Research groups and small automation firms need a four-wheel mobile robot base that carries their equipment outdoors as well as through buildings. It needs a closed compartment for a computer, and a flat top for payload and a scanning lidar. Users drive over wet ground, door sills and gentle ramps, and turn in narrow corridors. They change the battery themselves.

It must take two units that users already own:
- a lidar 77 mm square and 34 mm high, with four M3 threads on a 44 mm square, scanning 23 mm above its foot
- a fanless 40 W computer, 115 × 111 × 48 mm, with screw holes 90 × 121 mm apart

This is a mid-priced product. The maker assembles robots by hand and buys in its parts. Tooling must pay back over about 1,000 robots, so only a few tools are affordable, most of them simple.

| Need | Target |
|---|---|
| Volume | 250 a year |
| Size | at most 600 × 500 × 500 mm |
| Mass without payload | at most 21 kg |
| Payload | 50 kg, its centre up to 100 mm above the top |
| Top speed | 2.5 m/s |
| Turning | on the spot, full payload, dry concrete |
| Ramp | 5 degrees, full payload |
| Stop after power loss | within 3 m from top speed, level, full payload |
| Supply | 14.4 V nominal, 260 W |
| Running time at 260 W | 1 hour |
| Clearance under all but the tyres | at least 45 mm |
| Lidar scan height | at least 380 mm |
| Sealing | drives and power electronics IP67; computer kept dry in rain |
| Computer case | at most 35 K above the air |
| Battery change | without tools |

## Design

**What a loaded turn asks of the drive**

I size for an 18.4 kg robot, a piece-by-piece estimate, plus 50 kg: 68.4 kg, or 168 N on each wheel.

- Turning on the spot is the hardest case. With a net scrub coefficient of 0.63, each side needs 0.63 × 671 N × 143/365 × 0.127 m = 21 N m.
- The 5 degree ramp, with 3 % rolling resistance, needs 671 × (0.087 + 0.03) × 0.127/2 = 5 N m a side.
- Top speed on a 254 mm tyre is 188 rpm.

**Decisions**

1. **Fixed wheels, one motor a side.** A steered axle can't turn on the spot, so the robot skids round. There is no suspension; pneumatic 4.10/3.50-4 tyres take up rough ground. Four motors would each have to drive a side alone whenever the other wheel lifts, which means four full-size drives and twelve half bridges. Two motors need six. Each drives its rear wheel, and a toothed belt takes the drive forward.

2. **The belt sets the wheelbase.** A 78-tooth H belt on two 33-tooth pulleys gives (78 − 33) × 12.7/2 = 285.75 mm, which leaves 32 mm between the tyres. If the front wheel takes all 25 N m, the belt pulls 25/0.0667 = 375 N. At 300 N a span, the slack side still holds 112 N. A cam pushes the front bearing housing forward to set this.

3. **Three spur stages.** Stages of 79:20, 110:17 and 82:17 give 123.3:1. The motor gives 4.66 mN m per ampere, so at 86 % efficiency a side gets 0.49 N m per ampere: 6.6 N m at 13.3 A, and 25 N m at 50 A for five seconds. A first stage of 82:17 would give 22 % more torque, but top speed would then take 13.8 V, which a low pack doesn't have. A worm drive would hold the robot on a ramp, but at 40 % efficiency its peak is 11.5 N m, too little to turn. Two spur stages need wheels of about 189 teeth, 151 mm across at module 0.8, and the side plate is 136 mm high. All gears are case-hardened 16MnCr5. The output teeth carry 25/0.0328 = 762 N, about 267 MPa at the pinion's root.

4. **One drive module, used twice.** Gear case and motor reach 100 mm inward from each plate. End to end they need 200 mm, and the plates are 152 mm apart. I set the motor 18.8 mm off the axle's level, so the right module is the left one turned over and the 36 mm motors pass with 1.7 mm between them.

5. **Metal carries the wheels, plastic keeps the water out.** Each shaft runs in two 6903 bearings 32 mm apart. The cupped pulley reaches back over the housing, which keeps the wheel's overhang from the outer bearing to 64 mm. At the keyed 15 mm seat, wheel load and scrub give 21.5 N m and the belt 12.9 N m. Together that is 25 N m on about 259 mm³, or 97 MPa; with 25 N m of torque it is about 122 MPa, against some 205 MPa yield for 304. Fatigue isn't covered by that: the shaft turns under its load, so the bending stress reverses with each turn, and the keyway's notch about doubles it. The shaft's life has to be worked out before release, and a stronger stainless steel chosen if it falls short. Each wheel's load also twists its side plate with 168 × 0.1015 = 17 N m. Two tie bars 72 mm apart take that as about 240 N each, past the hull. In a turn, scrub adds 13 N m the same way on both sides, which bends plates, bars and hull together; that is to be tested. The plates are 10 mm aluminium, pocketed to a 1.5 mm skin, with a rib between the axles.

6. **Two compartments.** The polycarbonate hull holds motors, control board and the battery bay. The ASA tub above it holds the computer. Sealing both to IP67 would also mean sealing the lid that users open most. The cable port between them is still open in the model: its gasket seals only the joint around it. The tub fits between the tyres and over the belts.

7. **A raised deck.** Payload on the lid would ride 100 mm lower, but the lidar would then need a mast through the middle of it. Four folded X brackets, 97 mm high, put the deck at 365 mm. They are turned 40 degrees, so they brace it both ways. The price is tipping: with the robot's own centre of mass at an estimated 190 mm, (50 × 465 + 18.4 × 190)/68.4 puts the loaded one 391 mm up, so the robot pitches over at 143/391 = 0.37 g. Brackets 40 mm taller would leave 143/420 = 0.34 g. The controller therefore keeps starting and braking to 0.2 g. A 5 degree slope adds 0.09 g, which a tilt sensor on the control board lets it count within the 0.2 g.

8. **Stopping without power.** There is no mechanical brake. If the stop loop opens or the pack fails, a relay brakes the motors into two 1 ohm resistors on the gear cases. Further relays then short the windings.

9. **Heat.** The computer's 40 W crosses a 90 × 90 mm pad, squeezed to 2 mm, into the lid: 40 × 0.002/(6 × 0.0081) = 1.6 K. Lid and brackets are clear anodised so that they radiate. In the hull, a fan carries the heat to the gear cases and side plates.

**Bought parts and wiring**

Motors, belts, tyres, bearings, seals, battery, converter and connectors are bought. The 294 Wh pack cuts off at 20 A. The controller holds both drives to 14 A, and the total stays near 18 A. Keyed plugs join the hull's looms to one board. The lidar's lead drops through the deck into a gland, with a loop in the tub so that the lid can be set aside. No cable crosses a turning joint.

**Making 250 a year**

- Hull, cover, front panel and tub are moulded. Only the hull needs slides; the rest open and shut.
- Side plates and gear cases are milled, with the plate's gear seats and rear housing bore cut in one set-up.
- Housings, hubs, pulleys and shafts are turned, then milled or keywayed.
- Gears are turned, hobbed, hardened and ground in the bore or on the journals.
- Lid, deck, brackets and carriers are laser-cut sheet, so changes need no tool.
- Rim halves are drawn from 1.5 mm steel, one shape for both sides.
- Gaskets are cut from closed-cell foam.

**Assembly and service**

1. Fit inserts; build the shafts into their housings.
2. Build each side plate with its gears, grease, gear case and motor; push it into the hull's side window.
3. Add tie bars, heat spreader, board, cover and front panel.
4. Fit pulleys, belts and outer rings; tension through the pulley webs.
5. Fit the wheels, inflated at the bench.
6. Add tub, electronics, lid with brackets, and deck with lidar.
7. Push in the battery and fit its door.

A wheel comes off inflated by its centre nut. Its rim bolts are undone only with the air let out. If someone forgets, two M6 screws of their own hold the halves. At 1 bar the air parts these with about 0.1 × π × (90² − 50²) = 1.8 kN, or 0.9 kN a screw and some 2 kN with prying, against 9 kN at yield. How far the 1.5 mm sheet bends round the screws is to be tested. A tyre change undoes them too, so a warning printed beside them says to let the air out first.

**Check against the brief**

| Target | Verdict |
|---|---|
| Volume, price | processes suit 250 a year; not costed: payback of four moulds and the rim's drawing tool over 1,000 robots is still to be worked out |
| Size | met: 540 × 450 × 399 mm |
| Mass | to be tested: the estimate is 18.4 kg, which leaves 2.6 kg for the brakes below |
| Payload | to be tested for shock and at door sills, once a safe speed over sills is worked out; until then, high loads suit only smooth, level floors, and the need stays open |
| Top speed | to be tested on a low pack: it takes 188 × 123.3/2050 = 11.3 V of the 12 V there, and the other 0.7 V must cover the losses; with an 82:17 first stage, 12 V would give only 2.2 m/s |
| Turning | to be tested, for turns of up to five seconds: 25 N m against 21 leaves less than a fifth over the assumed scrub; the motors' rest between such turns has to be worked out |
| Ramp | met uphill: 6.6 N m continuous against 5; missed downhill, where a power loss isn't safe without the brakes below |
| Stop | to be tested; estimate 2.7 m: at top speed the two resistors take 11.3²/0.5 = 255 W, which with gear losses and rolling brakes at 0.2 g; at 1.5 ohm each they would brake a third less, and the stop would take about 3.6 m |
| Supply | met at nominal voltage: 14.4 V × 17.7 A = 255 W; with the brakes below, the drives' 14 A must fall by what the brake coils draw |
| Running time | to be tested: a new pack holds 294/260 = 1.1 h, but near empty, at 12 V, the controller's limit leaves 12 × 18.4 = 221 W; the pack must be enlarged if an hour's run gives less than 260 Wh |
| Clearance | met: 54.5 mm under the belt cleats, less about 168/(2π × 0.1 × √(127 × 62)) = 3 mm as loaded tyres flatten |
| Scan height | met: 365 + 23 = 388 mm, or 385 mm on loaded tyres |
| Sealing | missed for the hull as drawn: water in the tub reaches it through the 40 × 56 mm cable port, which needs a sealed lead-through, and the hull then its own vent; the rest is to be tested |
| Computer case | to be tested; estimate 33 K: brackets 40 mm taller would give 31 K, as lid and brackets would have 6 % more surface; how far the lower deck slows the air is part of the test |
| Battery change | met: four thumb screws; the pack drops and slides out forward |
| Users' own units | both fit: deck holes on a 44 mm square; standoffs 90 × 121 mm apart, with 24 + 48 + 2 mm under a lid 74 mm up. Payload beside the lidar hides part of its scan: the buyer must say which view stays free |

Leaving out a holding brake leaves two hazards. A dead, loaded robot creeps down a 10 degree slope. On ramps of 5 degrees or more the resistors alone don't slow a full, high load enough, so it must descend at 0.2 m/s. Each motor needs a spring-applied brake that closes when the power or stop loop fails. Its torque, timing and room have to be worked out, so that it holds the load without pitching the robot over.

The model below doesn't have these brakes or the cable port's sealed lead-through yet, and both hold up its release.

design.py (build123d, millimetres) builds the pieces and their assembly, and ends with product, the parts list, where each made piece names the folder of its shop programs. Its other words: bodies: what moves as one, the first standing still; joins: how the copies of a body hold; joints: a tree, each at 0 in the pose drawn; couples: gears, screws, belts and cables; rolls: how it runs on the floor; order: each copy with the way it comes from, and how far; show: about six seconds of the product at work; along: threaded on before the wire is fixed; carries: the load of its use; yearly: how many are made in a year; spec: the ratings, loads, sizes and flows of such a product; drives: what moves each axis; tools: tool points with their payload; harnesses: wires and cables with their ends, holds and runs, cut to length. Part 1 of 3:

FILE: design.py
"""Four-wheel skid-steer robot base with a payload tub and a lidar deck. X forward, Y left, Z up."""
import math
from functools import cache

from build123d import *


UP = (Align.CENTER, Align.CENTER, Align.MIN)
DOWN = (Align.CENTER, Align.CENTER, Align.MAX)
FROM_AXIS = (Align.MIN, Align.CENTER, Align.MIN)
SIDES = (1, -1)  # left, right
PITCH = {3: 0.5, 4: 0.7, 6: 1, 8: 1.25, 10: 1.5}  # ISO coarse threads
CLEAR = {3: 3.4, 4: 4.5, 6: 6.6, 8: 9, 10: 11}  # clearance holes
CLINCH_HOLE = {3: 4.2, 4: 7.1}
SINK = {3: 6.8, 4: 9}  # countersinks for ISO 10642
SMALL_INSERT_HOLE, LARGE_INSERT_HOLE = (2, 5.5), (2.5, 8)  # radius and depth for heat-set inserts M3 and M4
DRAFT, BORE_DRAFT = 1, 0.6


def polar(radius, degrees, about=(0, 0)):
    return about[0] + radius * math.cos(math.radians(degrees)), about[1] + radius * math.sin(math.radians(degrees))


def ring_of(radius, count, start=0):
    return [polar(radius, start + 360 * k / count) for k in range(count)]


def four(dx, dy, x=0, y=0):
    return [(x + sx * dx, y + sy * dy) for sx in (-1, 1) for sy in SIDES]


# Running gear
TYRE_D, TYRE_W, TREAD_PITCHES, TREAD_DEPTH = 254, 85, 30, 2.5  # size 4.10/3.50-4
AXLE_Z = TYRE_D / 2
TRACK = 365
BELT_PITCH, BELT_TEETH, BELT_W = 12.7, 78, 38.1  # belt 390 H 150 to ISO 5296
PULLEY_TEETH, PULLEY_R = 33, 66
WHEELBASE = (BELT_TEETH - PULLEY_TEETH) * BELT_PITCH / 2
AXLE_X = WHEELBASE / 2
BELT_Y, BELT_BACK_R, BELT_TOOTH_H = 113, 68.5, 2.3
CLEATS, CLEAT_H, CLEAT_W, FIRST_CLEAT = 22, 4, 6, 20
PULLEY_W = 40
PULLEY_Y = BELT_Y - PULLEY_W / 2
GROOVE_W, GROOVE_DEPTH, GROOVE_ANGLE, GROOVE_TIP_R = 4.5, 2.6, 20, 1.4  # H grooves to ISO 5294, parallel to the axis
GROOVE_ROOT_R = 2.1  # it clears the belt's rounded teeth
PULLEY_WEB, PULLEY_CONE, PULLEY_CUP_R, PULLEY_LIP_R, PULLEY_LIP = 2.5, 3.5, 62, 56.5, 4
PULLEY_HOLES, PULLEY_HOLE_D = ring_of(41, 8), 25  # key and socket reach housing screws and tension cam through them
RING_SCREWS, RING_T = ring_of(59.8, 4), 1
RIM_T, RIM_R, RIM_DEPTH, BEAD_R, RIM_BORE = 1.5, 62, 32, 50, 30
RIM_BOSS_R, RIM_BOSS_H = 25, 2
RIM_BOLTS = ring_of(35, 4)  # they hold the halves against the tyre's 1 bar: let the air out before undoing them
RIM_SCREWS = ring_of(37, 2, 135)  # they hold the halves together if the bolts are undone with air in the tyre; a warning is printed beside them
VALVE_ANGLE, VALVE_Z, VALVE_HOLE = 45, 13, 9
VALVE_R, VALVE_TOP = 36, 28  # there is room for a pump chuck 24 across
HUB_Y, HUB_BARREL_D, HUB_ARM_R, HUB_ARM_W, HUB_ARM_T = 151, 27, 43, 16, 12
HUB_FACE = TRACK / 2 - RIM_T - HUB_Y
HUB_L = HUB_FACE + 2 * RIM_T + RIM_BOSS_H + 0.5
NUT_D, NUT_AF, NUT_FLANGE, NUT_H = 33, 25, 3, 12  # it clamps hub and pulley on the shaft's shoulder: 10 N m, with threadlocker
NUT_RING_D, NUT_RING_W, NUT_RING_DEPTH = 13, 1.5, 0.5
NUT_SPIGOT, NUT_TAP, NUT_DRILL = 9, 15, 18  # length and depths

# Wheel shafts and their housings
SHAFT_D, COLLAR_D, COLLAR_L, KEY_SEAT_D = 17, 19, 25, 15
WHEEL_BEARING, SLOW_BEARING, GEAR_BEARING = (17, 30, 7), (6, 19, 6), (4, 13, 5)  # 6903, 626 and 624, sealed and greased: bore, outside, width
SEAL_D, SEAL_W = 26, 7
PRESS, JOURNAL_PRESS, SLIP = 0.01, 0.006, 0.02  # on the diameter: taken on a made shaft, or in the hole for a bought dowel
HOUSING_PILOT_D, HOUSING_PILOT_L, HOUSING_FLANGE_D, HOUSING_FLANGE_T = 40, 7, 76, 4
HOUSING_D, HOUSING_L, HOUSING_SEAT, HOUSING_FLATS = 36, 43.5, 36, 59
HOUSING_SCREWS, TENSION_TRAVEL = ring_of(32, 4, 45), 4
CAM_D, CAM_THROW, CAM_T, CAM_AF, CAM_H, CAM_BORE = 18, 2.5, 3, 10, 6, 4.2  # it pushes the front housing forward to 300 N a span, and stays as its stop
CAM_AT = (WHEELBASE - (HOUSING_FLATS + CAM_D) / 2, 0)
OUTER_THREADS = [(u + x, y) for u in (0, WHEELBASE) for x, y in HOUSING_SCREWS] + [CAM_AT]
SLIDE_W, SLIDE_DEPTH = HOUSING_PILOT_D + 0.1, HOUSING_PILOT_L + 0.5
ORING_BORE, ORING_CORD, ORING_GROOVE_W, ORING_GROOVE_DEPTH = 50, 1.5, 2.2, 1.2
CLIP_SLOT, BORE_CLIP_SLOT = 1.1, 1.3  # grooves to DIN 471 and DIN 472
CLIP_GROOVE = {15: 14.3, 30: 31.4}
HUB_KEY, GEAR_KEY = (5, 36, 3), (5, 16, 3)  # DIN 6885 A: width, length, depth in the shaft
KEYWAY = 9.8  # from the axis
IDLER_BORE, IDLER_BORE_L = 11, 42

# Side plate: origin on the rear axle at its inner face, z toward the hull
PLATE_Y, PLATE_T, PLATE_R, PLATE_POCKET = 76, 10, 68, 8.5
COLLAR_Y = PLATE_Y + PLATE_T + HOUSING_SEAT - WHEEL_BEARING[2] - COLLAR_L
PULLEY_SHOULDER = PULLEY_Y + PULLEY_W - PULLEY_WEB - COLLAR_Y
SHAFT_SEAT_END, SHAFT_END, HUB_KEY_AT = 84.5, 100, 62.5  # from the collar's inner face
GEAR_SHOULDER, GEAR_KEY_AT = -9, -18
WINDOW_R, WINDOW_FRONT, WINDOW_CORNER, WINDOW_LIP = 38.5, 101.5, 19, 3.5  # gearbox window in the hull
WINDOW_GROOVE_DEPTH, WINDOW_GROOVE_PLAY = 3, 0.6
PLATE_SCREWS = [(u, s * 38) for u in (-36, 108, 312) for s in SIDES]
PLATE_CBORE_D, PLATE_CBORE = 8, 4.4
TIE_BARS = [(u, s * 36) for u in (-47.6, 324.4) for s in SIDES]  # they carry the wheels' moments from plate to plate, past the hull
TIE_BAR_AF, TIE_BAR_TAP, TIE_BAR_DRILL = 7, 12, 14
GREASE_PORT, GREASE_CBORE_D, GREASE_CBORE = (87, -4), 10, 3.5
PLATE_RIB_AT, PLATE_RIB_W, BEARING_PAD_D = 100, 2.5, 72
SPINE_W = 9.5  # a tapered rib between the axles, which keeps the front one square to the belt's pull
GEARBOX_POCKETS, GEARBOX_POCKET = [(60.5, s * 21) for s in SIDES], (65, 16, 6)  # beside the bearing seats
BLIND_TAP, BLIND_DRILL = 7.2, 8.4  # depths of the tapped holes in the side plate

# Gearbox, 123.3:1, in the side plate's frame
# Each is packed with 20 g of synthetic EP gear grease, NLGI 1, and closed with flange sealant; it is topped up through the grease port
MOTOR_PINION_TEETH, SPUR_TEETH = 20, 79
PINION_TEETH, SLOW_WHEEL_TEETH, OUTPUT_TEETH, FINE, COARSE, BACKLASH = 17, 110, 82, 0.5, 0.8, 0.04
FAST_ANGLE, MOTOR_ANGLE = -8, 70
SLOW_AT = (COARSE * (PINION_TEETH + OUTPUT_TEETH) / 2, 0)
FAST_AT = polar(FINE * (PINION_TEETH + SLOW_WHEEL_TEETH) / 2, FAST_ANGLE, SLOW_AT)
MOTOR_AT = polar(FINE * (MOTOR_PINION_TEETH + SPUR_TEETH) / 2, MOTOR_ANGLE, FAST_AT)
GEAR_SEATS = [(SLOW_AT, SLOW_BEARING), (FAST_AT, GEAR_BEARING)]
MOTOR_D, MOTOR_L, MOTOR_PILOT, MOTOR_SHAFT, MOTOR_HOLES = 36, 65, 13, 3.175, 25
MOTOR_SCREWS = [polar(MOTOR_HOLES / 2, MOTOR_ANGLE + 90 * s, MOTOR_AT) for s in SIDES]
OUTPUT_L, OUTPUT_W, OUTPUT_WEB, OUTPUT_HUB_D, OUTPUT_RIM_D = 18.5, 12, 4, 25, 58
OUTPUT_HOLES, OUTPUT_HOLE_D = ring_of(20.75, 6, 30), 15
SLOW_WHEEL_W, SLOW_WHEEL_BORE, SLOW_WHEEL_HOLES, SLOW_WHEEL_HOLE_D = 6, 9, ring_of(17.5, 6), 14
SPUR_W, SPUR_BORE, SPUR_HOLES, SPUR_HOLE_D, SPUR_PRESS = 4, 6, ring_of(12.5, 6), 10, 0.025
SLOW_TEETH_Z, FAST_TEETH_Z = (1, 14.5), (14, 21.5)
MOTOR_PINION_Z, MOTOR_PINION_W, MOTOR_PINION_BORE = 20.5, 6, 3.2
PINION_HUB_D, MOTOR_PINION_L, SET_SCREW_Z, MOTOR_FLAT = 7.2, 11.4, 8.7, 1.2
CASE_H, CASE_DEPTH, CASE_WALL, CASE_PLAY, CASE_BOSS_Z = 35, 32, 2, 1, 27
SEAT_PLAY, SEAT_LAND, SEAT_RELIEF = 0.2, 1.5, 0.5
CASE_SCREWS = [(22, 33), (22, -33), (80, -33), (58, 33)]
CASE_DOWELS, DOWEL_D, DOWEL_L, DOWEL_HOLE = [(96, 3), (50, -33)], 3, 10, 6
RESISTOR, RESISTOR_FOOT = (49, 14, 15), 2.5  # the brake resistor, which gear case and side plate cool
RESISTOR_SCREWS, RESISTOR_TAP, RESISTOR_DRILL, RESISTOR_BOSS_D = [(s * 19.85, s * 10.7) for s in SIDES], 6.3, 7.2, 7

# Hull: origin between the axles
WALL, RIM_WALL = 3, 2.5
HULL_X, HULL_L, HULL_W, HULL_CORNER, HULL_BOTTOM, HULL_TOP = -4.5, 363, 136, 6, -45, 51
HULL_REAR, HULL_FRONT = HULL_X - HULL_L / 2, HULL_X + HULL_L / 2
FLANGE_L, FLANGE_W, FLANGE_CORNER, FLANGE_T = HULL_L + 15, HULL_W + 15, 13.5, 4
GASKET_T, REBATE = 3, 2  # closed-cell silicone foam, free and squeezed; the faces beside it meet hard
PORT_GASKET_T, PORT_REBATE = 2, 1.35
SEAL_RING_T, SEAL_RING = 1.25, 1  # rubber rings under glands, sockets and button, free and squeezed
BAY_X, BAY_L, BAY_TOP = 60, 160.5, 1  # battery bay, open below; its end walls guide the pack onto the socket
DECK_LEVEL = BAY_TOP + WALL
GUSSET_X, GUSSET_W, GUSSET_TOP = -18, 12, 46
COVER_SCREWS = [(HULL_X + 81 * k, s * (HULL_W / 2 + 4)) for k in range(-2, 3) for s in SIDES] + [(HULL_REAR - 4, 0), (HULL_FRONT + 4, 0)]
DOOR_SCREWS, DOOR_T, DOOR_WINDOW, DOOR_WINDOW_STEP = four(92, 45, BAY_X), 2, (52, 84, 10), 62
THUMB_HEAD, DOOR_SLIDE = (16, 3.5), 17  # with its thumb screws slackened, the door slides back and comes off over their heads
GRIP_BAR, GRIP_WELL = 20, (44, 24, 20)  # two finger wells in the pack's underside, undercut toward the bar between them
SPREADER_SCREWS, SPREADER_BOSS, SPREADER_T = four(48, 57.5, 40), 4, 2
SPREADER_WINDOW_X, SPREADER_WINDOW = 92, (36, 92, 8)
BUTTON_AT, BUTTON_D, CHARGE_AT, SOCKET_D = (22, 20), 19, (-22, 20), 16  # y, z in the rear wall
BATTERY_SOCKET_AT = (130, -35)
BATTERY, PAD_STEP = (160, 151, 44), 140  # it lies between the side plates, on two pads near the door's screws
PORT_X, PORT_L, PORT_W = 10, 40, 56  # cable way up into the tub; two fingers reach the board's plugs through it
TUB_SCREW_ROWS, TUB_ORING_BORE = {-164: 48, -24: 48, 44: 59, 114: 59}, 10  # x: y; the front pairs lie beside the motor plugs and the computer
TUB_SCREWS = [(x, s * y) for x, y in TUB_SCREW_ROWS.items() for s in SIDES]
TUB_HOLE_D = 5  # wide, as tub and cover are both moulded
TUB_GATE_X, GATE_RELIEF_D, GATE_RELIEF = -25, 8, 0.8  # the stub of the tub's sprue stands in a dimple of the cover
COVER_H, COVER_FLANGE, COVER_LIP, COVER_RIBS, COVER_RIB_Y = 7, 3.5, 2.5, (*TUB_SCREW_ROWS, -94), 63.5

# Front panel: origin in its rim, at axle height
PANEL_X, PANEL_W, PANEL_DEPTH, PANEL_WALL = 186, 146, 11, 2.5
PANEL_OUTLINE = [(0, -46), (3, -45), (PANEL_DEPTH, -26), (PANEL_DEPTH, 46), (3, 54), (0, 54.5)]  # x, z
PANEL_SCREWS = [(s * y, z) for y, z in ((58, 45), (27.5, -15)) for s in SIDES]
SCOOP_W, SCOOP_TOP, SCOOP_DEPTH = 14, 4, 6
SEAM_Z, SEAM_W, SEAM_DEPTH = -24.5, 1.2, 0.5

# Control board and fan
BOARD_X, BOARD_L, BOARD_W, BOARD_T, STANDOFF_L = 60, 116, 124, 1.6, 6
BOARD_SCREWS = [(x, s * y) for x, y in ((-53, 24), (53, 56), (8, 51)) for s in SIDES]
BRIDGE_X, BRIDGE_Y, BRIDGE_STEP = -18, 36, 15
FAN_X, FAN_Z, FAN_SIZE, FAN_T, FAN_HOLES = -19, 25, 40, 10, 32
FAN_FLANGE_W = FAN_SIZE + 4

# Payload tub and lid
TUB_Z = AXLE_Z + HULL_TOP + COVER_H
WELL_X, WELL_L, WELL_W, WELL_H = -5, 366, 146, 48
SHELF_L, SHELF_W, TUB_L, TUB_W, TUB_H = 436, 246, 446, 262, 77
LID_GASKET_W, LID_GASKET_PLAY = 3, 0.2  # it lies with its whole width in a rebate of the rim
PIERS, PIER_Y = ((50, 90), (145, 165)), 73.2  # from x to x; they stand on the well's walls and carry the lid
LID_Z, LID_L, LID_W, LID_CORNER, SHEET = TUB_Z + TUB_H, 443, 259, 12, 3
LID_SCREWS = [*four(200, 107), *four(76, 107), (200, 0), (-200, 0)]
GLAND_PORTS, PORT_D = four(122, 80), 19
GLAND_THREAD, GLAND_PITCH, GLAND_AF, GLAND_H = 18.6, 1.41, 22, 29  # PG11
LIDAR_GLAND, SPARE_PORT, CENTRE_PORT = GLAND_PORTS[1], GLAND_PORTS[2], (-28, 0)
BLANK_GLANDS = [GLAND_PORTS[0], GLAND_PORTS[3]]
VENT_D, VENT_T, MEMBRANE_T, VENT_ROW = 115, 1, 0.5, 7
VENT_RECESS_D, VENT_SLOT, VENT_STEP, VENT_BAR = VENT_D + 0.4, 18, 21, 34

# Equipment in the tub
TRAY_OUTLINE, TRAY_WINDOW, TRAY_T, COMPUTER_STANDOFF = (342, 134, 8), (90, 100, 10), 1.5, 24
TRAY_CUTOUTS = {-141: (54, 36, 8), -94: (28, 110, 8), -45: (50, 66, 8), 50: (22, 96, 8)}  # x: outline
THERMAL_PAD_T, COMPUTER_PAD, COMPUTER_PAD_T = 5, 90, 2.5  # soft, squeezed by a fifth
COMPUTER_X, COMPUTER = 114, (115, 111, 48)
CONVERTER_X, CONVERTER = -58, (44, 74, 22)
IMU_AT, ADAPTER_AT, MODULE = (-135, 42), (-135, -42), (36, 24, 12)
COMPUTER_EARS, CONVERTER_EARS, MODULE_EARS, EAR_T = four(45, 60.5), [(0, 42), (0, -42)], [(0, 16), (0, -16)], 2
CLIP_REACH, CLIP_BORE = 8, 4
CASE_TIE, WALL_TIE, TIE_MOUNT_H = (-108, 22), (-30, 37), 4.5  # x, z on the gear cases and the hull's side walls
TIED_BUNDLES = (5, 5, 7.2, 5)  # across, at each tie mount

# Brackets, deck and lidar
BRACKET_AT, BRACKET_ANGLE, BRACKET_W, BRACKET_H, BEND_R = four(109, 94), 40, 78, 97, 4
MID_TAB, SIDE_TAB, TAB_REACH, TAB_HOLE, TAB_PITCH, RELIEF_DEPTH = 30, 21, 22, 14, 27.5, 9
X_WINDOW, X_BAR, X_ANGLE = (59, 61), 8.5, 42
DECK_Z = LID_Z + SHEET + BRACKET_H
DECK_L, DECK_W, DECK_CORNER = 446, 270, 15
LEAD_HOLE, LEAD_HOLE_D, LEAD_D = (-62, -73), 10, 5
LEAD_HOLE_SINK = LEAD_HOLE_D + 2  # on both faces, so that no edge cuts the lead
SPARE_HOLES, AERIAL_HOLE, PLUG_SLOT = [(0, 120), (0, -120), (-183, 0)], (73, 58), (74, -64.5)
KEYHOLES, KEYHOLE_L = [(-2, s * 97) for s in SIDES], 18
ACCESSORY_L, ACCESSORY_T = 80, 2
ACCESSORY_WINDOW_X, ACCESSORY_WINDOW = 179, (48, 200, 10)  # in the deck, covered by the accessory plate
ACCESSORY_SCREWS = [(x, s * y) for x, y in ((156, 120), (211, 72)) for s in SIDES]
LIDAR_AF, LIDAR_BASE_H, LIDAR_HEAD_D, LIDAR_H = 77, 16, 65, 34
LIDAR_SCREWS, LIDAR_WINDOW_D = four(22, 22), 46  # in the deck, under the lidar
LIDAR_CASE_SCREWS = ring_of(35.8, 4, 45)
LIDAR_SOCKET = (6, 5)  # y, z on its rear face, M5 to IEC 61076-2-105


# Shapes that several pieces share

def turned(profile):
    """A body of revolution about Z from its (radius, z) outline."""
    with BuildPart() as body:
        with BuildSketch(Plane.XZ):
            Polygon(*profile, align=None)
        revolve(axis=Axis.Z)
    return body.part


def slab(length, width, corner, z, height, taper=0, x=0):
    """A rounded block that narrows by taper away from z."""
    with BuildPart() as body:
        with BuildSketch(Plane(origin=(x, 0, z), x_dir=(1, 0, 0), z_dir=(0, 0, math.copysign(1, height)))):
            RectangleRounded(length, width, corner)
        extrude(amount=abs(height), taper=taper)
    return body.part


def peg(d, height, taper=DRAFT):
    """A drafted boss or core pin, d across at z = 0."""
    return turned([(0, 0), (d / 2, 0), (d / 2 - abs(height) * math.tan(math.radians(taper)), height), (0, height)])


def rib(start, end, z, height, root):
    """A drafted rib between two points."""
    with BuildPart() as body:
        with BuildSketch(Plane.XY.offset(z)):
            SlotCenterPoint(((start[0] + end[0]) / 2, (start[1] + end[1]) / 2), end, root)
        extrude(amount=abs(height), taper=BORE_DRAFT)
        if height < 0:
            mirror(about=Plane.XY.offset(z), mode=Mode.REPLACE)
    return body.part


def tapped(d, tap, drill):
    """The room of a blind tapped hole that runs down from z = 0."""
    core = (d - PITCH[d]) / 2
    return turned([(0, 0), (d / 2, 0), (d / 2, -tap), (core, -tap), (core, -drill), (0, -drill)])


def window_outline(grow=0):
    """The gearbox window: round about the axle, with two rounded corners ahead of the motor."""
    r = WINDOW_R + grow
    with BuildSketch() as outline:
        with BuildLine():
            Polyline((0, -r), (WINDOW_FRONT + grow, -r), (WINDOW_FRONT + grow, r), (0, r))
            ThreePointArc((0, r), (-r, 0), (0, -r))
        make_face()
        fillet(outline.vertices().group_by(Axis.X)[-1], WINDOW_CORNER + grow)
    return outline.sketch


def gear_outline(module, teeth):
    """Involute teeth of 20 degrees, one of them on +X."""
    pitch = module * teeth / 2
    base, tip, root = pitch * math.cos(math.radians(20)), pitch + module, pitch - 1.25 * module
    involute = lambda r: math.tan(math.acos(base / r)) - math.acos(base / r)
    half = lambda r: math.degrees((math.pi * module / 2 - BACKLASH) / (2 * pitch) + involute(pitch) - involute(max(r, base)))
    foot = max(base, root)
    edges = []
    for k in range(teeth):
        at = lambda r, side, k=k: polar(r, 360 * k / teeth + side * half(r))
        for side in SIDES:
            edges.append(Edge.make_three_point_arc(at(foot, side), at(pitch, side), at(tip, side)))
            if foot > root:
                edges.append(Edge.make_line(at(root, side), at(foot, side)))
        edges += [Edge.make_line(at(tip, -1), at(tip, 1)), Edge.make_line(at(root, 1), at(root, -1, k + 1))]
    with BuildSketch() as outline:
        make_face(edges)
    return outline.sketch


def tip_radius(module, teeth):
    return module * (teeth / 2 + 1)


def sleeve(bore, outside, width):
    return turned([(bore / 2, 0), (outside / 2, 0), (outside / 2, width), (bore / 2, width)])


def o_ring_groove(bore):
    return sleeve(bore + ORING_CORD - ORING_GROOVE_W, bore + ORING_CORD + ORING_GROOVE_W, ORING_GROOVE_DEPTH)


def frame(length, width, corner, land, thickness):
    """A flat gasket, land wide."""
    with BuildPart() as gasket:
        with BuildSketch():
            RectangleRounded(length, width, corner)
            RectangleRounded(length - 2 * land, width - 2 * land, corner - land, mode=Mode.SUBTRACT)
        extrude(amount=thickness)
    return gasket.part


# Hull

def hull_side(side, y):
    """The plane of a side face, at the rear axle, looking outward."""
    return Plane(origin=(-AXLE_X, side * y, 0), x_dir=(1, 0, 0), z_dir=(0, side, 0))


def battery_bay(grow=0):
    with BuildPart() as bay:
        with BuildSketch(Plane.XZ) as section:
            with Locations((BAY_X, HULL_BOTTOM - 1)):
                Trapezoid(BAY_L + 2 * grow + 2, BAY_TOP + grow - HULL_BOTTOM + 1, 90 - DRAFT, align=(Align.CENTER, Align.MIN))
            fillet(section.vertices().group_by(Axis.Y)[-1], 1.5 + grow)
        extrude(amount=HULL_W / 2, both=True)
    return bay.part


@cache
def hull_room():
    """The inside of the hull, with its floor bosses and gussets standing in it."""
    floor = HULL_BOTTOM + WALL
    with BuildPart() as room:
        add(slab(HULL_L - 2 * RIM_WALL, HULL_W - 2 * RIM_WALL, HULL_CORNER - RIM_WALL, HULL_TOP, floor - HULL_TOP, BORE_DRAFT, HULL_X))
        fillet(room.faces().sort_by(Axis.Z)[0].edges(), 1.2)
        add(battery_bay(WALL), mode=Mode.SUBTRACT)
        with Locations(*[(x, y, floor) for x, y in DOOR_SCREWS]):
            add(peg(9, 7), mode=Mode.SUBTRACT)
        with Locations(*[(x, y, DECK_LEVEL) for x, y in SPREADER_SCREWS]):
            add(peg(8, SPREADER_BOSS), mode=Mode.SUBTRACT)
        for side in SIDES:  # gussets brace the side walls on the battery bay's roof
            for z, thick, wide in ((DECK_LEVEL, 2.2, GUSSET_W), (GUSSET_TOP, 1.3, 1)):
                with BuildSketch(Plane((GUSSET_X, side * (HULL_W / 2 - RIM_WALL), z))):
                    Rectangle(thick, 2 * wide)
            loft(ruled=True, mode=Mode.SUBTRACT)
    return room.part


def gasket_seat():
    return slab(HULL_L + 1, HULL_W + 1, HULL_CORNER + 0.5, HULL_TOP, -REBATE, x=HULL_X)


@cache
def make_hull():
    with BuildPart() as hull:
        add(slab(HULL_L, HULL_W, HULL_CORNER, HULL_BOTTOM, HULL_TOP - HULL_BOTTOM, x=HULL_X))
        add(slab(FLANGE_L, FLANGE_W, FLANGE_CORNER, HULL_TOP, -FLANGE_T, x=HULL_X))
        for drop, outline in ((0, (FLANGE_L, FLANGE_W, FLANGE_CORNER)), (0.3, (HULL_L - 2, HULL_W - 2, HULL_CORNER))):
            with BuildSketch(Plane((HULL_X, 0, HULL_TOP - FLANGE_T - drop))):
                RectangleRounded(*outline)
        loft(ruled=True)  # the flange's drafted underside
        root = HULL_W / 2 - HULL_CORNER
        for side in SIDES:
            with BuildSketch(hull_side(side, root)):  # lip that enters the side plate's gasket groove
                add(window_outline(WINDOW_LIP + 0.2))
            extrude(amount=PLATE_Y + 1 - root, taper=BORE_DRAFT)
            with Locations(hull_side(side, root)), Locations(*PLATE_SCREWS):
                add(peg(9.5, PLATE_Y - root))
            with BuildSketch(hull_side(side, root)):  # bosses under the cover screws
                with Locations(*[(x + AXLE_X, -side * (HULL_TOP - 4)) for x, y in COVER_SCREWS if y > 0]):
                    RectangleRounded(8, 6, 2)
            with BuildSketch(Plane((HULL_X + side * (HULL_L / 2 - HULL_CORNER), 0, HULL_TOP - 4), x_dir=(0, 1, 0), z_dir=(side, 0, 0))):
                RectangleRounded(8, 6, 2)
            extrude(amount=FLANGE_W / 2 - root, taper=DRAFT)
        with Locations(Plane.YZ.offset(HULL_FRONT - 1)), Locations(*PANEL_SCREWS):
            add(peg(8, PANEL_X - HULL_FRONT + 1))
        add(battery_bay(), mode=Mode.SUBTRACT)
        add(hull_room(), mode=Mode.SUBTRACT)
        add(gasket_seat(), mode=Mode.SUBTRACT)
        for side in SIDES:
            with BuildSketch(hull_side(side, PLATE_Y + 1)):
                add(window_outline())
            extrude(amount=-16, taper=BORE_DRAFT, mode=Mode.SUBTRACT)
            with Locations(hull_side(side, PLATE_Y)), Locations(*PLATE_SCREWS):
                Cylinder(*LARGE_INSERT_HOLE, align=DOWN, mode=Mode.SUBTRACT)
        with Locations(Plane.YZ.offset(PANEL_X)), Locations(*PANEL_SCREWS):
            Cylinder(SMALL_INSERT_HOLE[0], PANEL_X - HULL_FRONT - 0.5, align=DOWN, mode=Mode.SUBTRACT)
        with Locations(*[(x, y, HULL_TOP) for x, y in COVER_SCREWS], *[(x, y, DECK_LEVEL + SPREADER_BOSS) for x, y in SPREADER_SCREWS]):
            Cylinder(*SMALL_INSERT_HOLE, align=DOWN, mode=Mode.SUBTRACT)
        with Locations(*[(x, y, HULL_BOTTOM) for x, y in DOOR_SCREWS]):
            Cylinder(*LARGE_INSERT_HOLE, align=UP, mode=Mode.SUBTRACT)
        for at, d in ((BUTTON_AT, BUTTON_D), (CHARGE_AT, SOCKET_D)):
            with Locations(Plane.YZ.offset(HULL_REAR)), Locations(at):
                add(peg(d + 0.4, 5), mode=Mode.SUBTRACT)
        with Locations((*BATTERY_SOCKET_AT, BAY_TOP)):
            add(peg(SOCKET_D + 0.4, WALL), mode=Mode.SUBTRACT)
    return hull.part


def cover_room():
    return slab(HULL_L - 9.5, HULL_W - 9.5, 2, -COVER_LIP, COVER_LIP + COVER_H - WALL, 2, HULL_X)


@cache
def make_hull_cover():
    ceiling = COVER_H - WALL
    with BuildPart() as cover:
        add(slab(FLANGE_L, FLANGE_W, FLANGE_CORNER, 0, COVER_FLANGE, 2, HULL_X))
        add(slab(HULL_L - 2, HULL_W - 1, 5, COVER_FLANGE, COVER_H - COVER_FLANGE, 3, HULL_X))
        add(slab(HULL_L - 5.8, HULL_W - 5.8, 3.5, 0, -COVER_LIP, 5, HULL_X))  # lip that pilots in the hull
        add(cover_room(), mode=Mode.SUBTRACT)
        for x in COVER_RIBS:
            add(rib((x, -COVER_RIB_Y), (x, COVER_RIB_Y), ceiling, -4, 1.8))
        with Locations(*[(x, y, ceiling) for x, y in TUB_SCREWS]):
            add(peg(9, -7))
        with Locations(*[(x, y, COVER_H) for x, y in TUB_SCREWS]):
            Cylinder(*LARGE_INSERT_HOLE, align=DOWN, mode=Mode.SUBTRACT)
            with Locations((0, 0, -ORING_GROOVE_DEPTH)):
                add(o_ring_groove(TUB_ORING_BORE), mode=Mode.SUBTRACT)
        add(slab(PORT_L + 18, PORT_W + 18, 15, COVER_H, -PORT_REBATE, 3, PORT_X), mode=Mode.SUBTRACT)  # gasket seat
        with Locations((TUB_GATE_X, 0, COVER_H)):
            add(peg(GATE_RELIEF_D, -GATE_RELIEF, 3), mode=Mode.SUBTRACT)
        add(slab(PORT_L + 4, PORT_W + 4, 8, ceiling, 2 * WALL + 2, 2, PORT_X))  # collar that locates the tub
        add(slab(PORT_L, PORT_W, 6, ceiling, 2 * WALL + 2, DRAFT, PORT_X), mode=Mode.SUBTRACT)
        with Locations(*COVER_SCREWS):
            Cylinder(CLEAR[3] / 2, COVER_FLANGE, align=UP, mode=Mode.SUBTRACT)
    return cover.part


def panel_body(inset=0):
    """The front panel's outside, or with inset the hollow behind it."""
    with BuildPart() as body:
        with BuildSketch(Plane.XZ):
            Polygon(*PANEL_OUTLINE, (-6, PANEL_OUTLINE[-1][1] + 1), (-6, PANEL_OUTLINE[0][1] - 2), align=None)
            if inset:
                offset(amount=-inset, kind=Kind.INTERSECTION)
        extrude(amount=PANEL_W, both=True)
        with BuildSketch(Plane.YZ):
            Rectangle(PANEL_W - 2 * inset, PANEL_W)
        extrude(amount=PANEL_DEPTH + 1, taper=2, mode=Mode.INTERSECT)
        with BuildPart(mode=Mode.SUBTRACT):  # finger scoop, deepest at its lower end
            with BuildSketch(Plane.XZ):
                face, floor, crease = PANEL_DEPTH - inset, PANEL_DEPTH - SCOOP_DEPTH - inset, PANEL_OUTLINE[2][1]
                Polygon((face, SCOOP_TOP), (floor, crease), (floor, -50), (face + 2, -50), (face + 2, SCOOP_TOP + 2), align=None)
            extrude(amount=SCOOP_W, both=True)
            with BuildSketch(Plane.ZY.offset(-PANEL_DEPTH - 2)):
                Rectangle(PANEL_W, SCOOP_W + 2 * inset)
            extrude(amount=PANEL_DEPTH + 2, taper=3, mode=Mode.INTERSECT)
    return body.part


def panel_room():
    with BuildPart() as room:
        add(panel_body(PANEL_WALL))
        with Locations(Plane.YZ.offset(PANEL_DEPTH)), Locations(*PANEL_SCREWS):
            add(peg(10.5, -PANEL_DEPTH), mode=Mode.SUBTRACT)
    return room.part


@cache
def make_front_panel():
    with BuildPart() as panel:
        add(panel_body())
        add(panel_room(), mode=Mode.SUBTRACT)
        with Locations(Plane.YZ.offset(PANEL_DEPTH)), Locations(*PANEL_SCREWS):
            add(peg(7, PANEL_WALL - PANEL_DEPTH), mode=Mode.SUBTRACT)
            Hole(CLEAR[3] / 2)
        with BuildSketch(Plane.YZ.offset(PANEL_DEPTH)):  # seam above the lower facet
            with Locations((0, SEAM_Z)):
                Rectangle(PANEL_W, SEAM_W)
        extrude(amount=-SEAM_DEPTH, taper=20, mode=Mode.SUBTRACT)
    return panel.part


def make_hull_gasket():
    return frame(HULL_L + 0.6, HULL_W + 0.6, HULL_CORNER + 0.3, 3, GASKET_T)


def make_port_gasket():
    return frame(PORT_L + 17.6, PORT_W + 17.6, 14.8, 5, PORT_GASKET_T)


def make_window_gasket():
    with BuildPart() as gasket:
        with BuildSketch():
            add(window_outline(WINDOW_LIP - 0.2))
            add(window_outline(0.2), mode=Mode.SUBTRACT)
        extrude(amount=GASKET_T)
    return gasket.part


def make_battery_door():
    with BuildPart() as door:
        with BuildSketch():
            with Locations((BAY_X, 0)):
                RectangleRounded(BATTERY[0] + 40, HULL_W - 20, 10)
                with GridLocations(DOOR_WINDOW_STEP, 0, 2, 1):
                    RectangleRounded(*DOOR_WINDOW, mode=Mode.SUBTRACT)  # drain windows
            with Locations(*DOOR_SCREWS), Locations((DOOR_SLIDE / 2, 0)):
                SlotCenterToCenter(DOOR_SLIDE, CLEAR[4], mode=Mode.SUBTRACT)  # the front pair runs out at the edge
            with Locations(*DOOR_SCREWS[:2]), Locations((DOOR_SLIDE, 0)):
                Circle(THUMB_HEAD[0] / 2 + 0.5, mode=Mode.SUBTRACT)
        extrude(amount=DOOR_T)
    return door.part


def make_battery_pad():
    return slab(20, 70, 3, 0, GASKET_T)


# Drive module

@cache
def plate_pockets():
    """Lightening pockets in the inner face of the side plate."""
    with BuildSketch() as pockets:
        with Locations((WHEELBASE / 2, 0)):
            SlotCenterToCenter(WHEELBASE, 2 * (PLATE_R - PLATE_RIB_W))
        with BuildSketch(mode=Mode.SUBTRACT):  # what stays: seal land, bearing pad, screw bars and ribs
            add(window_outline(WINDOW_LIP + 3))
            with Locations((WHEELBASE, 0)):
                Circle(BEARING_PAD_D / 2)
            with Locations((PLATE_SCREWS[0][0], 0), (PLATE_SCREWS[-1][0], 0)):
                Rectangle(12, 2 * PLATE_R)
            Polygon((PLATE_RIB_AT, PLATE_RIB_W / 2), (PLATE_RIB_AT, -PLATE_RIB_W / 2), (WHEELBASE, -SPINE_W / 2), (WHEELBASE, SPINE_W / 2), align=None)
            with Locations(*[(u + math.copysign(8, u), v + math.copysign(10, v)) for u, v in TIE_BARS]):
                Rectangle(36, 32)
            with Locations((PLATE_RIB_AT, 0)):
                Rectangle(PLATE_RIB_W, 2 * PLATE_R)
            with Locations((PLATE_SCREWS[2][0] - 15, 0), (PLATE_SCREWS[0][0] + 15, 0)):
                Rectangle(42, 2 * (WINDOW_R + WINDOW_LIP + 3))
        fillet([v for face in pockets.faces() for v in sharp_corners(face)], 5.5)
        with Locations(*GEARBOX_POCKETS):
            RectangleRounded(*GEARBOX_POCKET)
    return pockets.sketch


def sharp_corners(face):
    """The vertices of a face at which its outline turns."""
    def turns(vertex):
        ways = [e.tangent_at(t) for e in face.edges() for t in (0, 1) if (e.position_at(t) - Vector(vertex)).length < 1e-4]
        return abs(ways[0].dot(ways[1])) < 0.999
    return [v for v in face.vertices() if turns(v)]


def bearing_seat(_bore, outside, width):
    """The room of a blind seat below z = 0, relieved behind the inner ring."""
    r, relief, floor = outside / 2, outside / 2 - SEAT_LAND, -width - SEAT_PLAY
    return turned([(0, 0), (r + 0.3, 0), (r, -0.3), (r, floor), (relief, floor), (relief, floor - SEAT_RELIEF), (0, floor - SEAT_RELIEF)])


def gasket_groove():
    with BuildSketch() as groove:
        add(window_outline(WINDOW_LIP + WINDOW_GROOVE_PLAY))
        add(window_outline(-WINDOW_GROOVE_PLAY), mode=Mode.SUBTRACT)
    return groove.sketch


@cache
def make_side_plate():
    outer = Plane(origin=(0, 0, -PLATE_T), x_dir=(1, 0, 0), z_dir=(0, 0, -1))
    with BuildPart() as plate:
        with BuildSketch():
            with Locations((WHEELBASE / 2, 0)):
                SlotCenterToCenter(WHEELBASE, 2 * PLATE_R)
        extrude(amount=-PLATE_T)
        extrude(plate_pockets(), amount=PLATE_POCKET, dir=(0, 0, -1), mode=Mode.SUBTRACT)
        extrude(gasket_groove(), amount=WINDOW_GROOVE_DEPTH, dir=(0, 0, -1), mode=Mode.SUBTRACT)
        with Locations(outer):
            CounterSinkHole(HOUSING_PILOT_D / 2, HOUSING_PILOT_D / 2 + 0.4, counter_sink_angle=90)
        with BuildSketch(outer):  # the front housing slides here to tension the belt
            with Locations((WHEELBASE, 0)):
                SlotCenterToCenter(TENSION_TRAVEL, SLIDE_W)
        extrude(amount=-SLIDE_DEPTH, mode=Mode.SUBTRACT)
        for at, size in GEAR_SEATS:
            with Locations(at):
                add(bearing_seat(*size), mode=Mode.SUBTRACT)
        with Locations(*CASE_SCREWS):
            add(tapped(3, BLIND_TAP, BLIND_DRILL), mode=Mode.SUBTRACT)
        with Locations(*CASE_DOWELS):
            Hole((DOWEL_D - PRESS) / 2, DOWEL_HOLE)
        with Locations(outer):
            with Locations(*OUTER_THREADS):
                add(tapped(4, BLIND_TAP, BLIND_DRILL), mode=Mode.SUBTRACT)
            with Locations(*PLATE_SCREWS, *TIE_BARS):
                CounterBoreHole(CLEAR[4] / 2, PLATE_CBORE_D / 2, PLATE_CBORE)
        with Locations(Location((*GREASE_PORT, -PLATE_T), (180, 0, 0))):
            CounterBoreHole(2, GREASE_CBORE_D / 2, GREASE_CBORE)  # M4
    return plate.part


def make_tie_bar():
    with BuildPart() as bar:
        add(hexagon(TIE_BAR_AF, 0, 2 * PLATE_Y))
        with Locations((0, 0, 2 * PLATE_Y), Rot(180, 0, 0)):
            add(tapped(4, TIE_BAR_TAP, TIE_BAR_DRILL), mode=Mode.SUBTRACT)
    return bar.part


def make_tension_cam():
    with BuildPart() as cam:
        with Locations((0, CAM_THROW)):
            Cylinder(CAM_D / 2, CAM_T, align=UP)
        add(hexagon(CAM_AF, 0, CAM_H))
        Hole(CAM_BORE / 2)
    return cam.part


@cache
def case_cavity():
    with BuildSketch() as cavity:
        add(window_outline(-CASE_PLAY - CASE_WALL))
        with Locations(*CASE_SCREWS, *CASE_DOWELS):
            Circle(4, mode=Mode.SUBTRACT)
        fillet(sharp_corners(cavity.face()), 4.5)
    return cavity.sketch


def case_boss():
    """What stands on the case's floor: the bearing seats and the brake resistor's screw bosses."""
    with BuildSketch() as boss:
        with Locations(SLOW_AT):
            Circle(SLOW_BEARING[1] / 2 + CASE_WALL)
        for (x, y), width in ((FAST_AT, GEAR_BEARING[1] + 2 * CASE_WALL), (RESISTOR_SCREWS[0], RESISTOR_BOSS_D)):
            SlotCenterPoint(((SLOW_AT[0] + x) / 2, y / 2), (x, y), width)
        fillet(sharp_corners(boss.face()), 4.5)
        with Locations(RESISTOR_SCREWS[1]):
            Circle(RESISTOR_BOSS_D / 2)
    return boss.sketch


@cache
def make_gear_case():
    with BuildPart() as case:
        extrude(window_outline(-CASE_PLAY), amount=CASE_H, dir=(0, 0, 1))
        extrude(case_cavity(), amount=CASE_DEPTH, dir=(0, 0, 1), mode=Mode.SUBTRACT)
        with BuildSketch(Plane.XY.offset(CASE_BOSS_Z)):
            add(case_boss())
        extrude(amount=CASE_DEPTH - CASE_BOSS_Z)
        for at, size in GEAR_SEATS:
            with Locations(Location((*at, CASE_BOSS_Z), (180, 0, 0))):
                add(bearing_seat(*size), mode=Mode.SUBTRACT)
        with Locations(*[(x, y, CASE_H) for x, y in RESISTOR_SCREWS]):
            add(tapped(3, RESISTOR_TAP, RESISTOR_DRILL), mode=Mode.SUBTRACT)
        with Locations(MOTOR_AT):
            Hole(MOTOR_PILOT / 2)
        with Locations(*[(x, y, CASE_H) for x, y in MOTOR_SCREWS]):
            Hole(CLEAR[3] / 2, CASE_H - CASE_DEPTH)
        with Locations(*CASE_SCREWS):
            Hole(CLEAR[3] / 2)
        with Locations(*CASE_DOWELS):
            Hole((DOWEL_D + SLIP) / 2, DOWEL_HOLE)
    return case.part


def bore_mouths(gear, bore):
    return gear.edges().filter_by(GeomType.CIRCLE).filter_by(lambda e: e.is_closed and math.isclose(e.radius, bore / 2))


def make_motor_pinion():
    with BuildPart() as gear:
        extrude(gear_outline(FINE, MOTOR_PINION_TEETH), amount=MOTOR_PINION_W, dir=(0, 0, 1))
        Cylinder(PINION_HUB_D / 2, MOTOR_PINION_L, align=UP)
        Hole(MOTOR_PINION_BORE / 2)
        chamfer(bore_mouths(gear, MOTOR_PINION_BORE), 0.3)
        with Locations(Plane.YZ), Locations((0, SET_SCREW_Z)):
            Cylinder(1.5, PINION_HUB_D, align=UP, mode=Mode.SUBTRACT)  # M3
    return gear.part


def plain_wheel(teeth, width, bore, holes, hole_d):
    with BuildPart() as gear:
        extrude(gear_outline(FINE, teeth), amount=width, dir=(0, 0, 1))
        Hole(bore / 2)
        chamfer(bore_mouths(gear, bore), 0.3)
        with Locations(*holes):
            Hole(hole_d / 2)
    return gear.part


def make_spur_wheel():
    return plain_wheel(SPUR_TEETH, SPUR_W, SPUR_BORE, SPUR_HOLES, SPUR_HOLE_D)


def make_slow_wheel():
    return plain_wheel(SLOW_WHEEL_TEETH, SLOW_WHEEL_W, SLOW_WHEEL_BORE, SLOW_WHEEL_HOLES, SLOW_WHEEL_HOLE_D)


def make_output_gear():
    with BuildPart() as gear:
        extrude(gear_outline(COARSE, OUTPUT_TEETH), amount=OUTPUT_W, dir=(0, 0, 1))
        with Locations((0, 0, OUTPUT_WEB)):
            Cylinder(OUTPUT_RIM_D / 2, OUTPUT_W, align=UP, mode=Mode.SUBTRACT)
        Cylinder(OUTPUT_HUB_D / 2, OUTPUT_L, align=UP)
        Hole(KEY_SEAT_D / 2)
        chamfer(bore_mouths(gear, KEY_SEAT_D), 0.3)
        with Locations(*OUTPUT_HOLES):
            Hole(OUTPUT_HOLE_D / 2)
        Box(KEYWAY, GEAR_KEY[0], OUTPUT_L, align=FROM_AXIS, mode=Mode.SUBTRACT)
    return gear.part


def pinion_shaft_ends(bearing_size, wheel_bore):
    """The outline of a pinion shaft's lower and upper end, each from its tip to the wheel's seat."""
    journal, seat, width = (bearing_size[0] + JOURNAL_PRESS) / 2, (wheel_bore + SPUR_PRESS) / 2, bearing_size[2]
    lower = [(journal - 0.3, -width), (journal, 0.3 - width), (journal, 0), (seat - 0.3, 0), (seat, 0.3)]
    return lower, [(r, CASE_BOSS_Z - z) for r, z in lower]


def pinion_shaft(module, teeth_z, bearing_size, wheel_bore):
    """A pinion cut on its shaft; the wheel is pressed on, with retaining compound, up to the pinion's face."""
    lower, upper = pinion_shaft_ends(bearing_size, wheel_bore)
    with BuildPart() as shaft:
        add(turned([(0, lower[0][1]), *lower, *upper[::-1], (0, upper[0][1])]))
        with BuildSketch(Plane.XY.offset(teeth_z[0])):
            add(gear_outline(module, PINION_TEETH))
        extrude(amount=teeth_z[1] - teeth_z[0])
    return shaft.part


def make_slow_shaft():
    return pinion_shaft(COARSE, SLOW_TEETH_Z, SLOW_BEARING, SLOW_WHEEL_BORE)


def make_fast_shaft():
    return pinion_shaft(FINE, FAST_TEETH_Z, GEAR_BEARING, SPUR_BORE)


HOUSING_CLIP = HOUSING_SEAT - 2 * WHEEL_BEARING[2] - COLLAR_L  # the inner bearing's inner face
PILOT_R, SEAT_R = (HOUSING_PILOT_D - 0.04) / 2, WHEEL_BEARING[1] / 2
HOUSING_PILOT = [(PILOT_R - 0.5, -HOUSING_PILOT_L), (PILOT_R, 0.5 - HOUSING_PILOT_L), (PILOT_R, 0), (HOUSING_FLANGE_D / 2, 0)]
HOUSING_NOSE = [(HOUSING_FLANGE_D / 2, HOUSING_FLANGE_T), (HOUSING_D / 2 + 2, HOUSING_FLANGE_T), (HOUSING_D / 2, HOUSING_FLANGE_T + 2), (HOUSING_D / 2, HOUSING_L - 1), (HOUSING_D / 2 - 1, HOUSING_L)]
SEAL_SEAT = [(SEAL_D / 2 + 0.5, HOUSING_L), (SEAL_D / 2, HOUSING_L - 1), (SEAL_D / 2, HOUSING_SEAT)]
BEARING_SEAT = [(SEAT_R, HOUSING_SEAT), (SEAT_R, 0.5 - HOUSING_PILOT_L), (SEAT_R + 0.5, -HOUSING_PILOT_L)]


def make_bearing_housing():
    with BuildPart() as housing:
        add(turned(HOUSING_PILOT + HOUSING_NOSE + SEAL_SEAT + BEARING_SEAT))
        with Locations((0, 0, HOUSING_CLIP)):
            Cylinder(CLIP_GROOVE[WHEEL_BEARING[1]] / 2, BORE_CLIP_SLOT, align=DOWN, mode=Mode.SUBTRACT)
        Box(HOUSING_FLATS, HOUSING_FLATS, 2 * HOUSING_L, mode=Mode.INTERSECT)  # the tension cam bears on a flat
        add(o_ring_groove(ORING_BORE), mode=Mode.SUBTRACT)
        with BuildSketch():
            with Locations(*HOUSING_SCREWS):
                SlotCenterToCenter(TENSION_TRAVEL, CLEAR[4])
        extrude(amount=HOUSING_FLANGE_T, mode=Mode.SUBTRACT)
    return housing.part


PRESS_SEAT_END = COLLAR_L + WHEEL_BEARING[2]  # beyond it the outer bearing slides freely over the seal's track
GEAR_CLIP = GEAR_SHOULDER - OUTPUT_L
SHAFT_R, TRACK_R, KEY_SEAT_R = (SHAFT_D + PRESS) / 2, (SHAFT_D - SLIP) / 2, (KEY_SEAT_D - SLIP) / 2
SHAFT_THREAD, THREAD_RELIEF_D, THREAD_RELIEF_W = 10, 7.8, 3
SHAFT_OUTER_END = [(COLLAR_D / 2, 0), (COLLAR_D / 2, COLLAR_L), (SHAFT_R, COLLAR_L), (SHAFT_R, PRESS_SEAT_END), (TRACK_R, PRESS_SEAT_END + 1),
                   (TRACK_R, PULLEY_SHOULDER - 0.8), (TRACK_R - 0.15, PULLEY_SHOULDER), (KEY_SEAT_R, PULLEY_SHOULDER), (KEY_SEAT_R, SHAFT_SEAT_END - 1),
                   (KEY_SEAT_R - 0.5, SHAFT_SEAT_END), (SHAFT_THREAD / 2, SHAFT_SEAT_END), (SHAFT_THREAD / 2, SHAFT_END - 1), (SHAFT_THREAD / 2 - 1, SHAFT_END), (0, SHAFT_END)]
IDLER_INNER_END = [(0, GEAR_SHOULDER), (SHAFT_R - 0.5, GEAR_SHOULDER), (SHAFT_R, GEAR_SHOULDER + 1), (SHAFT_R, 0)]
DRIVE_INNER_END = [(0, GEAR_CLIP - 3), (KEY_SEAT_R - 0.5, GEAR_CLIP - 3), (KEY_SEAT_R, GEAR_CLIP - 2.5), (KEY_SEAT_R, GEAR_SHOULDER),
                   (SHAFT_R - 0.3, GEAR_SHOULDER), (SHAFT_R, GEAR_SHOULDER + 1), (SHAFT_R, 0)]


def wheel_shaft(inner_end, grooves=(), keyways=(), bored=False):
    with BuildPart() as shaft:
        add(turned(inner_end + SHAFT_OUTER_END))
        for d, top, width in [(THREAD_RELIEF_D, SHAFT_SEAT_END + THREAD_RELIEF_W, THREAD_RELIEF_W), *grooves]:
            add(turned([(d / 2, top), (COLLAR_D / 2, top), (COLLAR_D / 2, top - width), (d / 2, top - width)]), mode=Mode.SUBTRACT)
        if bored:
            with Locations((0, 0, GEAR_SHOULDER)):
                Hole(IDLER_BORE / 2, IDLER_BORE_L)
        for (width, length, depth), z in [(HUB_KEY, HUB_KEY_AT), *keyways]:
            with BuildSketch(Plane.YZ.offset(KEY_SEAT_D / 2 - depth)):
                with Locations((0, z)):
                    SlotOverall(length, width, rotation=90)
            extrude(amount=depth + 1, mode=Mode.SUBTRACT)
    return shaft.part


def make_drive_shaft():
    return wheel_shaft(DRIVE_INNER_END, [(CLIP_GROOVE[KEY_SEAT_D], GEAR_CLIP, CLIP_SLOT)], [(GEAR_KEY, GEAR_KEY_AT)])


def make_idler_shaft():
    return wheel_shaft(IDLER_INNER_END, bored=True)


# Wheel

def hub_arms():
    with BuildSketch() as arms:
        for angle in (0, 90):
            SlotOverall(2 * HUB_ARM_R, HUB_ARM_W, rotation=angle)
        fillet(arms.vertices().filter_by(lambda v: math.hypot(v.X, v.Y) < HUB_ARM_W), 10)
    return arms.sketch


def keyed_bore(top, bottom):
    r = KEY_SEAT_D / 2
    return [(r + 0.3, top), (r, top - 0.3), (r, bottom + 0.3), (r + 0.3, bottom)]


HUB_BACK = HUB_FACE - HUB_ARM_T
HUB_BARREL = [(HUB_BARREL_D / 2, 0), (HUB_BARREL_D / 2, HUB_BACK - 1), (HUB_BARREL_D / 2 + 1, HUB_BACK)]
HUB_RIM_END = [(HUB_ARM_R + 1, HUB_BACK), (HUB_ARM_R + 1, HUB_FACE), (RIM_BORE / 2 - 0.15, HUB_FACE), (RIM_BORE / 2 - 0.15, HUB_L - 0.5), (RIM_BORE / 2 - 0.65, HUB_L)]
HUB_RELIEF_R, HUB_RELIEF = RIM_BOSS_R + 2, RIM_BOSS_H + 0.3

def make_hub():
    """It stays bolted in its wheel, which comes off whole and inflated by the centre nut."""
    with BuildPart() as hub:
        add(turned(HUB_BARREL + HUB_RIM_END + keyed_bore(HUB_L, 0)))
        with BuildSketch(Plane.XY.offset(HUB_FACE)):  # four arms
            Circle(HUB_ARM_R + 2)
            add(hub_arms(), mode=Mode.SUBTRACT)
        extrude(amount=-HUB_ARM_T, mode=Mode.SUBTRACT)
        with BuildSketch(Plane.XY.offset(HUB_FACE)):  # room for the inner rim half's raised centre
            Circle(HUB_RELIEF_R)
            Circle(RIM_BORE / 2 - 0.15, mode=Mode.SUBTRACT)
        extrude(amount=-HUB_RELIEF, mode=Mode.SUBTRACT)
        with Locations(*[(x, y, HUB_FACE) for x, y in RIM_BOLTS]):
            Hole(4, HUB_ARM_T)
        Box(KEYWAY, HUB_KEY[0], HUB_L, align=FROM_AXIS, mode=Mode.SUBTRACT)
    return hub.part


def nut_grip():
    with BuildSketch() as grip:
        RegularPolygon(NUT_AF / 2, 6, major_radius=False)
        fillet(grip.vertices(), 4)
    return grip.sketch


NUT_PROFILE = [(0, -NUT_SPIGOT), (6.8, -NUT_SPIGOT), (7.3, 0.5 - NUT_SPIGOT), (7.3, 0), (NUT_D / 2, 0), (NUT_D / 2, NUT_H - 3), (NUT_AF / 2 - 3, NUT_H), (0, NUT_H)]


def make_wheel_nut():
    with BuildPart() as nut:
        add(turned(NUT_PROFILE))
        with BuildSketch(Plane.XY.offset(NUT_FLANGE)):
            Circle(NUT_D)
            add(nut_grip(), mode=Mode.SUBTRACT)
        extrude(amount=NUT_H, mode=Mode.SUBTRACT)
        with Locations((0, 0, NUT_H)):  # ring in the crown
            add(sleeve(NUT_RING_D - NUT_RING_W, NUT_RING_D + NUT_RING_W, -NUT_RING_DEPTH), mode=Mode.SUBTRACT)
        with Locations(Location((0, 0, -NUT_SPIGOT), (180, 0, 0))):
            add(tapped(SHAFT_THREAD, NUT_TAP, NUT_DRILL), mode=Mode.SUBTRACT)
    return nut.part


PULLEY_L, PULLEY_FLOOR = HUB_Y - PULLEY_Y, PULLEY_W - PULLEY_WEB
PULLEY_FACE = [(PULLEY_R + 1, PULLEY_W), (PULLEY_LIP_R, PULLEY_W), (HUB_BARREL_D / 2 + 2, PULLEY_W + PULLEY_CONE), (HUB_BARREL_D / 2, PULLEY_W + PULLEY_CONE + 2), (HUB_BARREL_D / 2, PULLEY_L)]


@cache
def pulley_teeth():
    floor, flare = PULLEY_R - GROOVE_DEPTH, 4 * math.tan(math.radians(GROOVE_ANGLE))
    with BuildSketch() as groove:
        Polygon((floor, -GROOVE_W / 2), (floor + 4, -GROOVE_W / 2 - flare), (floor + 4, GROOVE_W / 2 + flare), (floor, GROOVE_W / 2), align=None)
        fillet(groove.vertices().group_by(Axis.X)[0], GROOVE_ROOT_R)
    with BuildSketch() as teeth:
        Circle(PULLEY_R)
        with PolarLocations(0, PULLEY_TEETH, 180):
            add(groove.sketch, mode=Mode.SUBTRACT)
        fillet(sharp_corners(teeth.face()), GROOVE_TIP_R)
    return teeth.sketch


@cache
def make_pulley():
    """A cup, open at z = 0, that reaches back over the bearing housing; its web thickens toward the keyed boss."""
    with BuildPart() as pulley:
        add(turned(PULLEY_FACE + keyed_bore(PULLEY_L, PULLEY_FLOOR) + [(PULLEY_LIP_R, PULLEY_FLOOR), (PULLEY_LIP_R, 0), (PULLEY_R + 1, 0)]))
        with Locations((0, 0, PULLEY_LIP)):  # a lip stays at each end for the rings' screws
            add(sleeve(2 * PULLEY_LIP_R, 2 * PULLEY_CUP_R, PULLEY_W - 2 * PULLEY_LIP), mode=Mode.SUBTRACT)
        extrude(pulley_teeth(), amount=PULLEY_L, dir=(0, 0, 1), mode=Mode.INTERSECT)
        with Locations(*PULLEY_HOLES):
            Hole(PULLEY_HOLE_D / 2)
        with Locations(*RING_SCREWS):
            Hole(1.5)  # M3
        Box(KEYWAY, HUB_KEY[0], PULLEY_L, align=FROM_AXIS, mode=Mode.SUBTRACT)
    return pulley.part


def make_pulley_ring():
    """A flange for each end of the pulley; with the outer one off, the belt slides on."""
    with BuildPart() as ring:
        with BuildSketch():
            Circle(BELT_BACK_R)
            Circle(PULLEY_LIP_R, mode=Mode.SUBTRACT)
            with Locations(*RING_SCREWS):
                Circle(1.6, mode=Mode.SUBTRACT)
        extrude(amount=RING_T)
    return ring.part


RIM_FLARE = 25  # degrees off the wheel's plane


def rim_line(inset, bore_r=RIM_BORE / 2, edge_r=RIM_R):
    """A rim half's section from bore to edge: the tyre's side, or with inset = RIM_T the side in view."""
    slope, half = math.tan(math.radians(RIM_FLARE)), RIM_T / 2
    flare = lambda r: RIM_DEPTH + (inset - RIM_T) / math.cos(math.radians(RIM_FLARE)) + (r - RIM_R) * slope
    shift = inset * math.tan(math.atan2(RIM_BOSS_H, 4) / 2)
    corners = [((RIM_BOSS_R - 4 + shift, RIM_BOSS_H + inset), 4 - half + inset), ((RIM_BOSS_R + shift, inset), 4 + half - inset),
               ((BEAD_R - inset, inset), 5 - inset), ((BEAD_R - inset, flare(BEAD_R - inset)), 5 + inset)]
    with BuildLine() as line:
        Polyline((bore_r, RIM_BOSS_H + inset), *[at for at, _ in corners], (edge_r, flare(edge_r)))
        for at, radius in corners:
            fillet(line.vertices().sort_by_distance((*at, 0))[0], radius)
    return line.wire()


def make_rim_half():
    lines = [rim_line(0), rim_line(RIM_T)]
    with BuildPart() as rim:
        with BuildSketch(Plane.XZ):
            with BuildLine():
                add(lines)
                for end in (0, -1):
                    Line(*[line.vertices().sort_by(Axis.X)[end] for line in lines])
            make_face()
        revolve(axis=Axis.Z)
        with Locations(*RIM_BOLTS):
            Hole(CLEAR[8] / 2)
        with Locations(*RIM_SCREWS):
            Hole(CLEAR[6] / 2)
        with Locations(Plane(origin=(*polar(BEAD_R, VALVE_ANGLE), VALVE_Z), z_dir=(*polar(1, VALVE_ANGLE), 0))):
            Hole(VALVE_HOLE / 2, 4)
    return rim.part


# Electronics carriers

def spreader_flat():
    """The heat spreader's base, up to where the fan flange begins to bend."""
    with BuildSketch() as flat:
        start, end = FAN_X + 2 * SPREADER_T, BOARD_X + BOARD_L / 2
        with Locations(((start + end) / 2, 0)):
            Rectangle(end - start, BOARD_W + 1)
        fillet(flat.vertices(), 4)
        with Locations((SPREADER_WINDOW_X, 0)):
            RectangleRounded(*SPREADER_WINDOW, mode=Mode.SUBTRACT)
        with Locations(*SPREADER_SCREWS):
            Circle(CLEAR[3] / 2, mode=Mode.SUBTRACT)
        with Locations(*[(BOARD_X + x, y) for x, y in BOARD_SCREWS]):
            Circle(CLINCH_HOLE[3] / 2, mode=Mode.SUBTRACT)
    return flat.sketch


FAN_SCREWS = [(s * FAN_HOLES / 2, FAN_Z + FAN_HOLES / 2) for s in SIDES]


def fan_flange():
    """The upright flange, as y and height above the spreader's underside."""
    with BuildSketch() as flange:
        with Locations((0, 2 * SPREADER_T)):
            Rectangle(FAN_FLANGE_W, FAN_Z + FAN_SIZE / 2 - 2 * SPREADER_T, align=(Align.CENTER, Align.MIN))
        fillet(flange.vertices().group_by(Axis.Y)[-1], 3)
        with Locations((0, FAN_Z)):
            Circle(FAN_HOLES / 2, mode=Mode.SUBTRACT)
        with Locations(*FAN_SCREWS):
            Circle(CLINCH_HOLE[3] / 2, mode=Mode.SUBTRACT)
    return flange.sketch
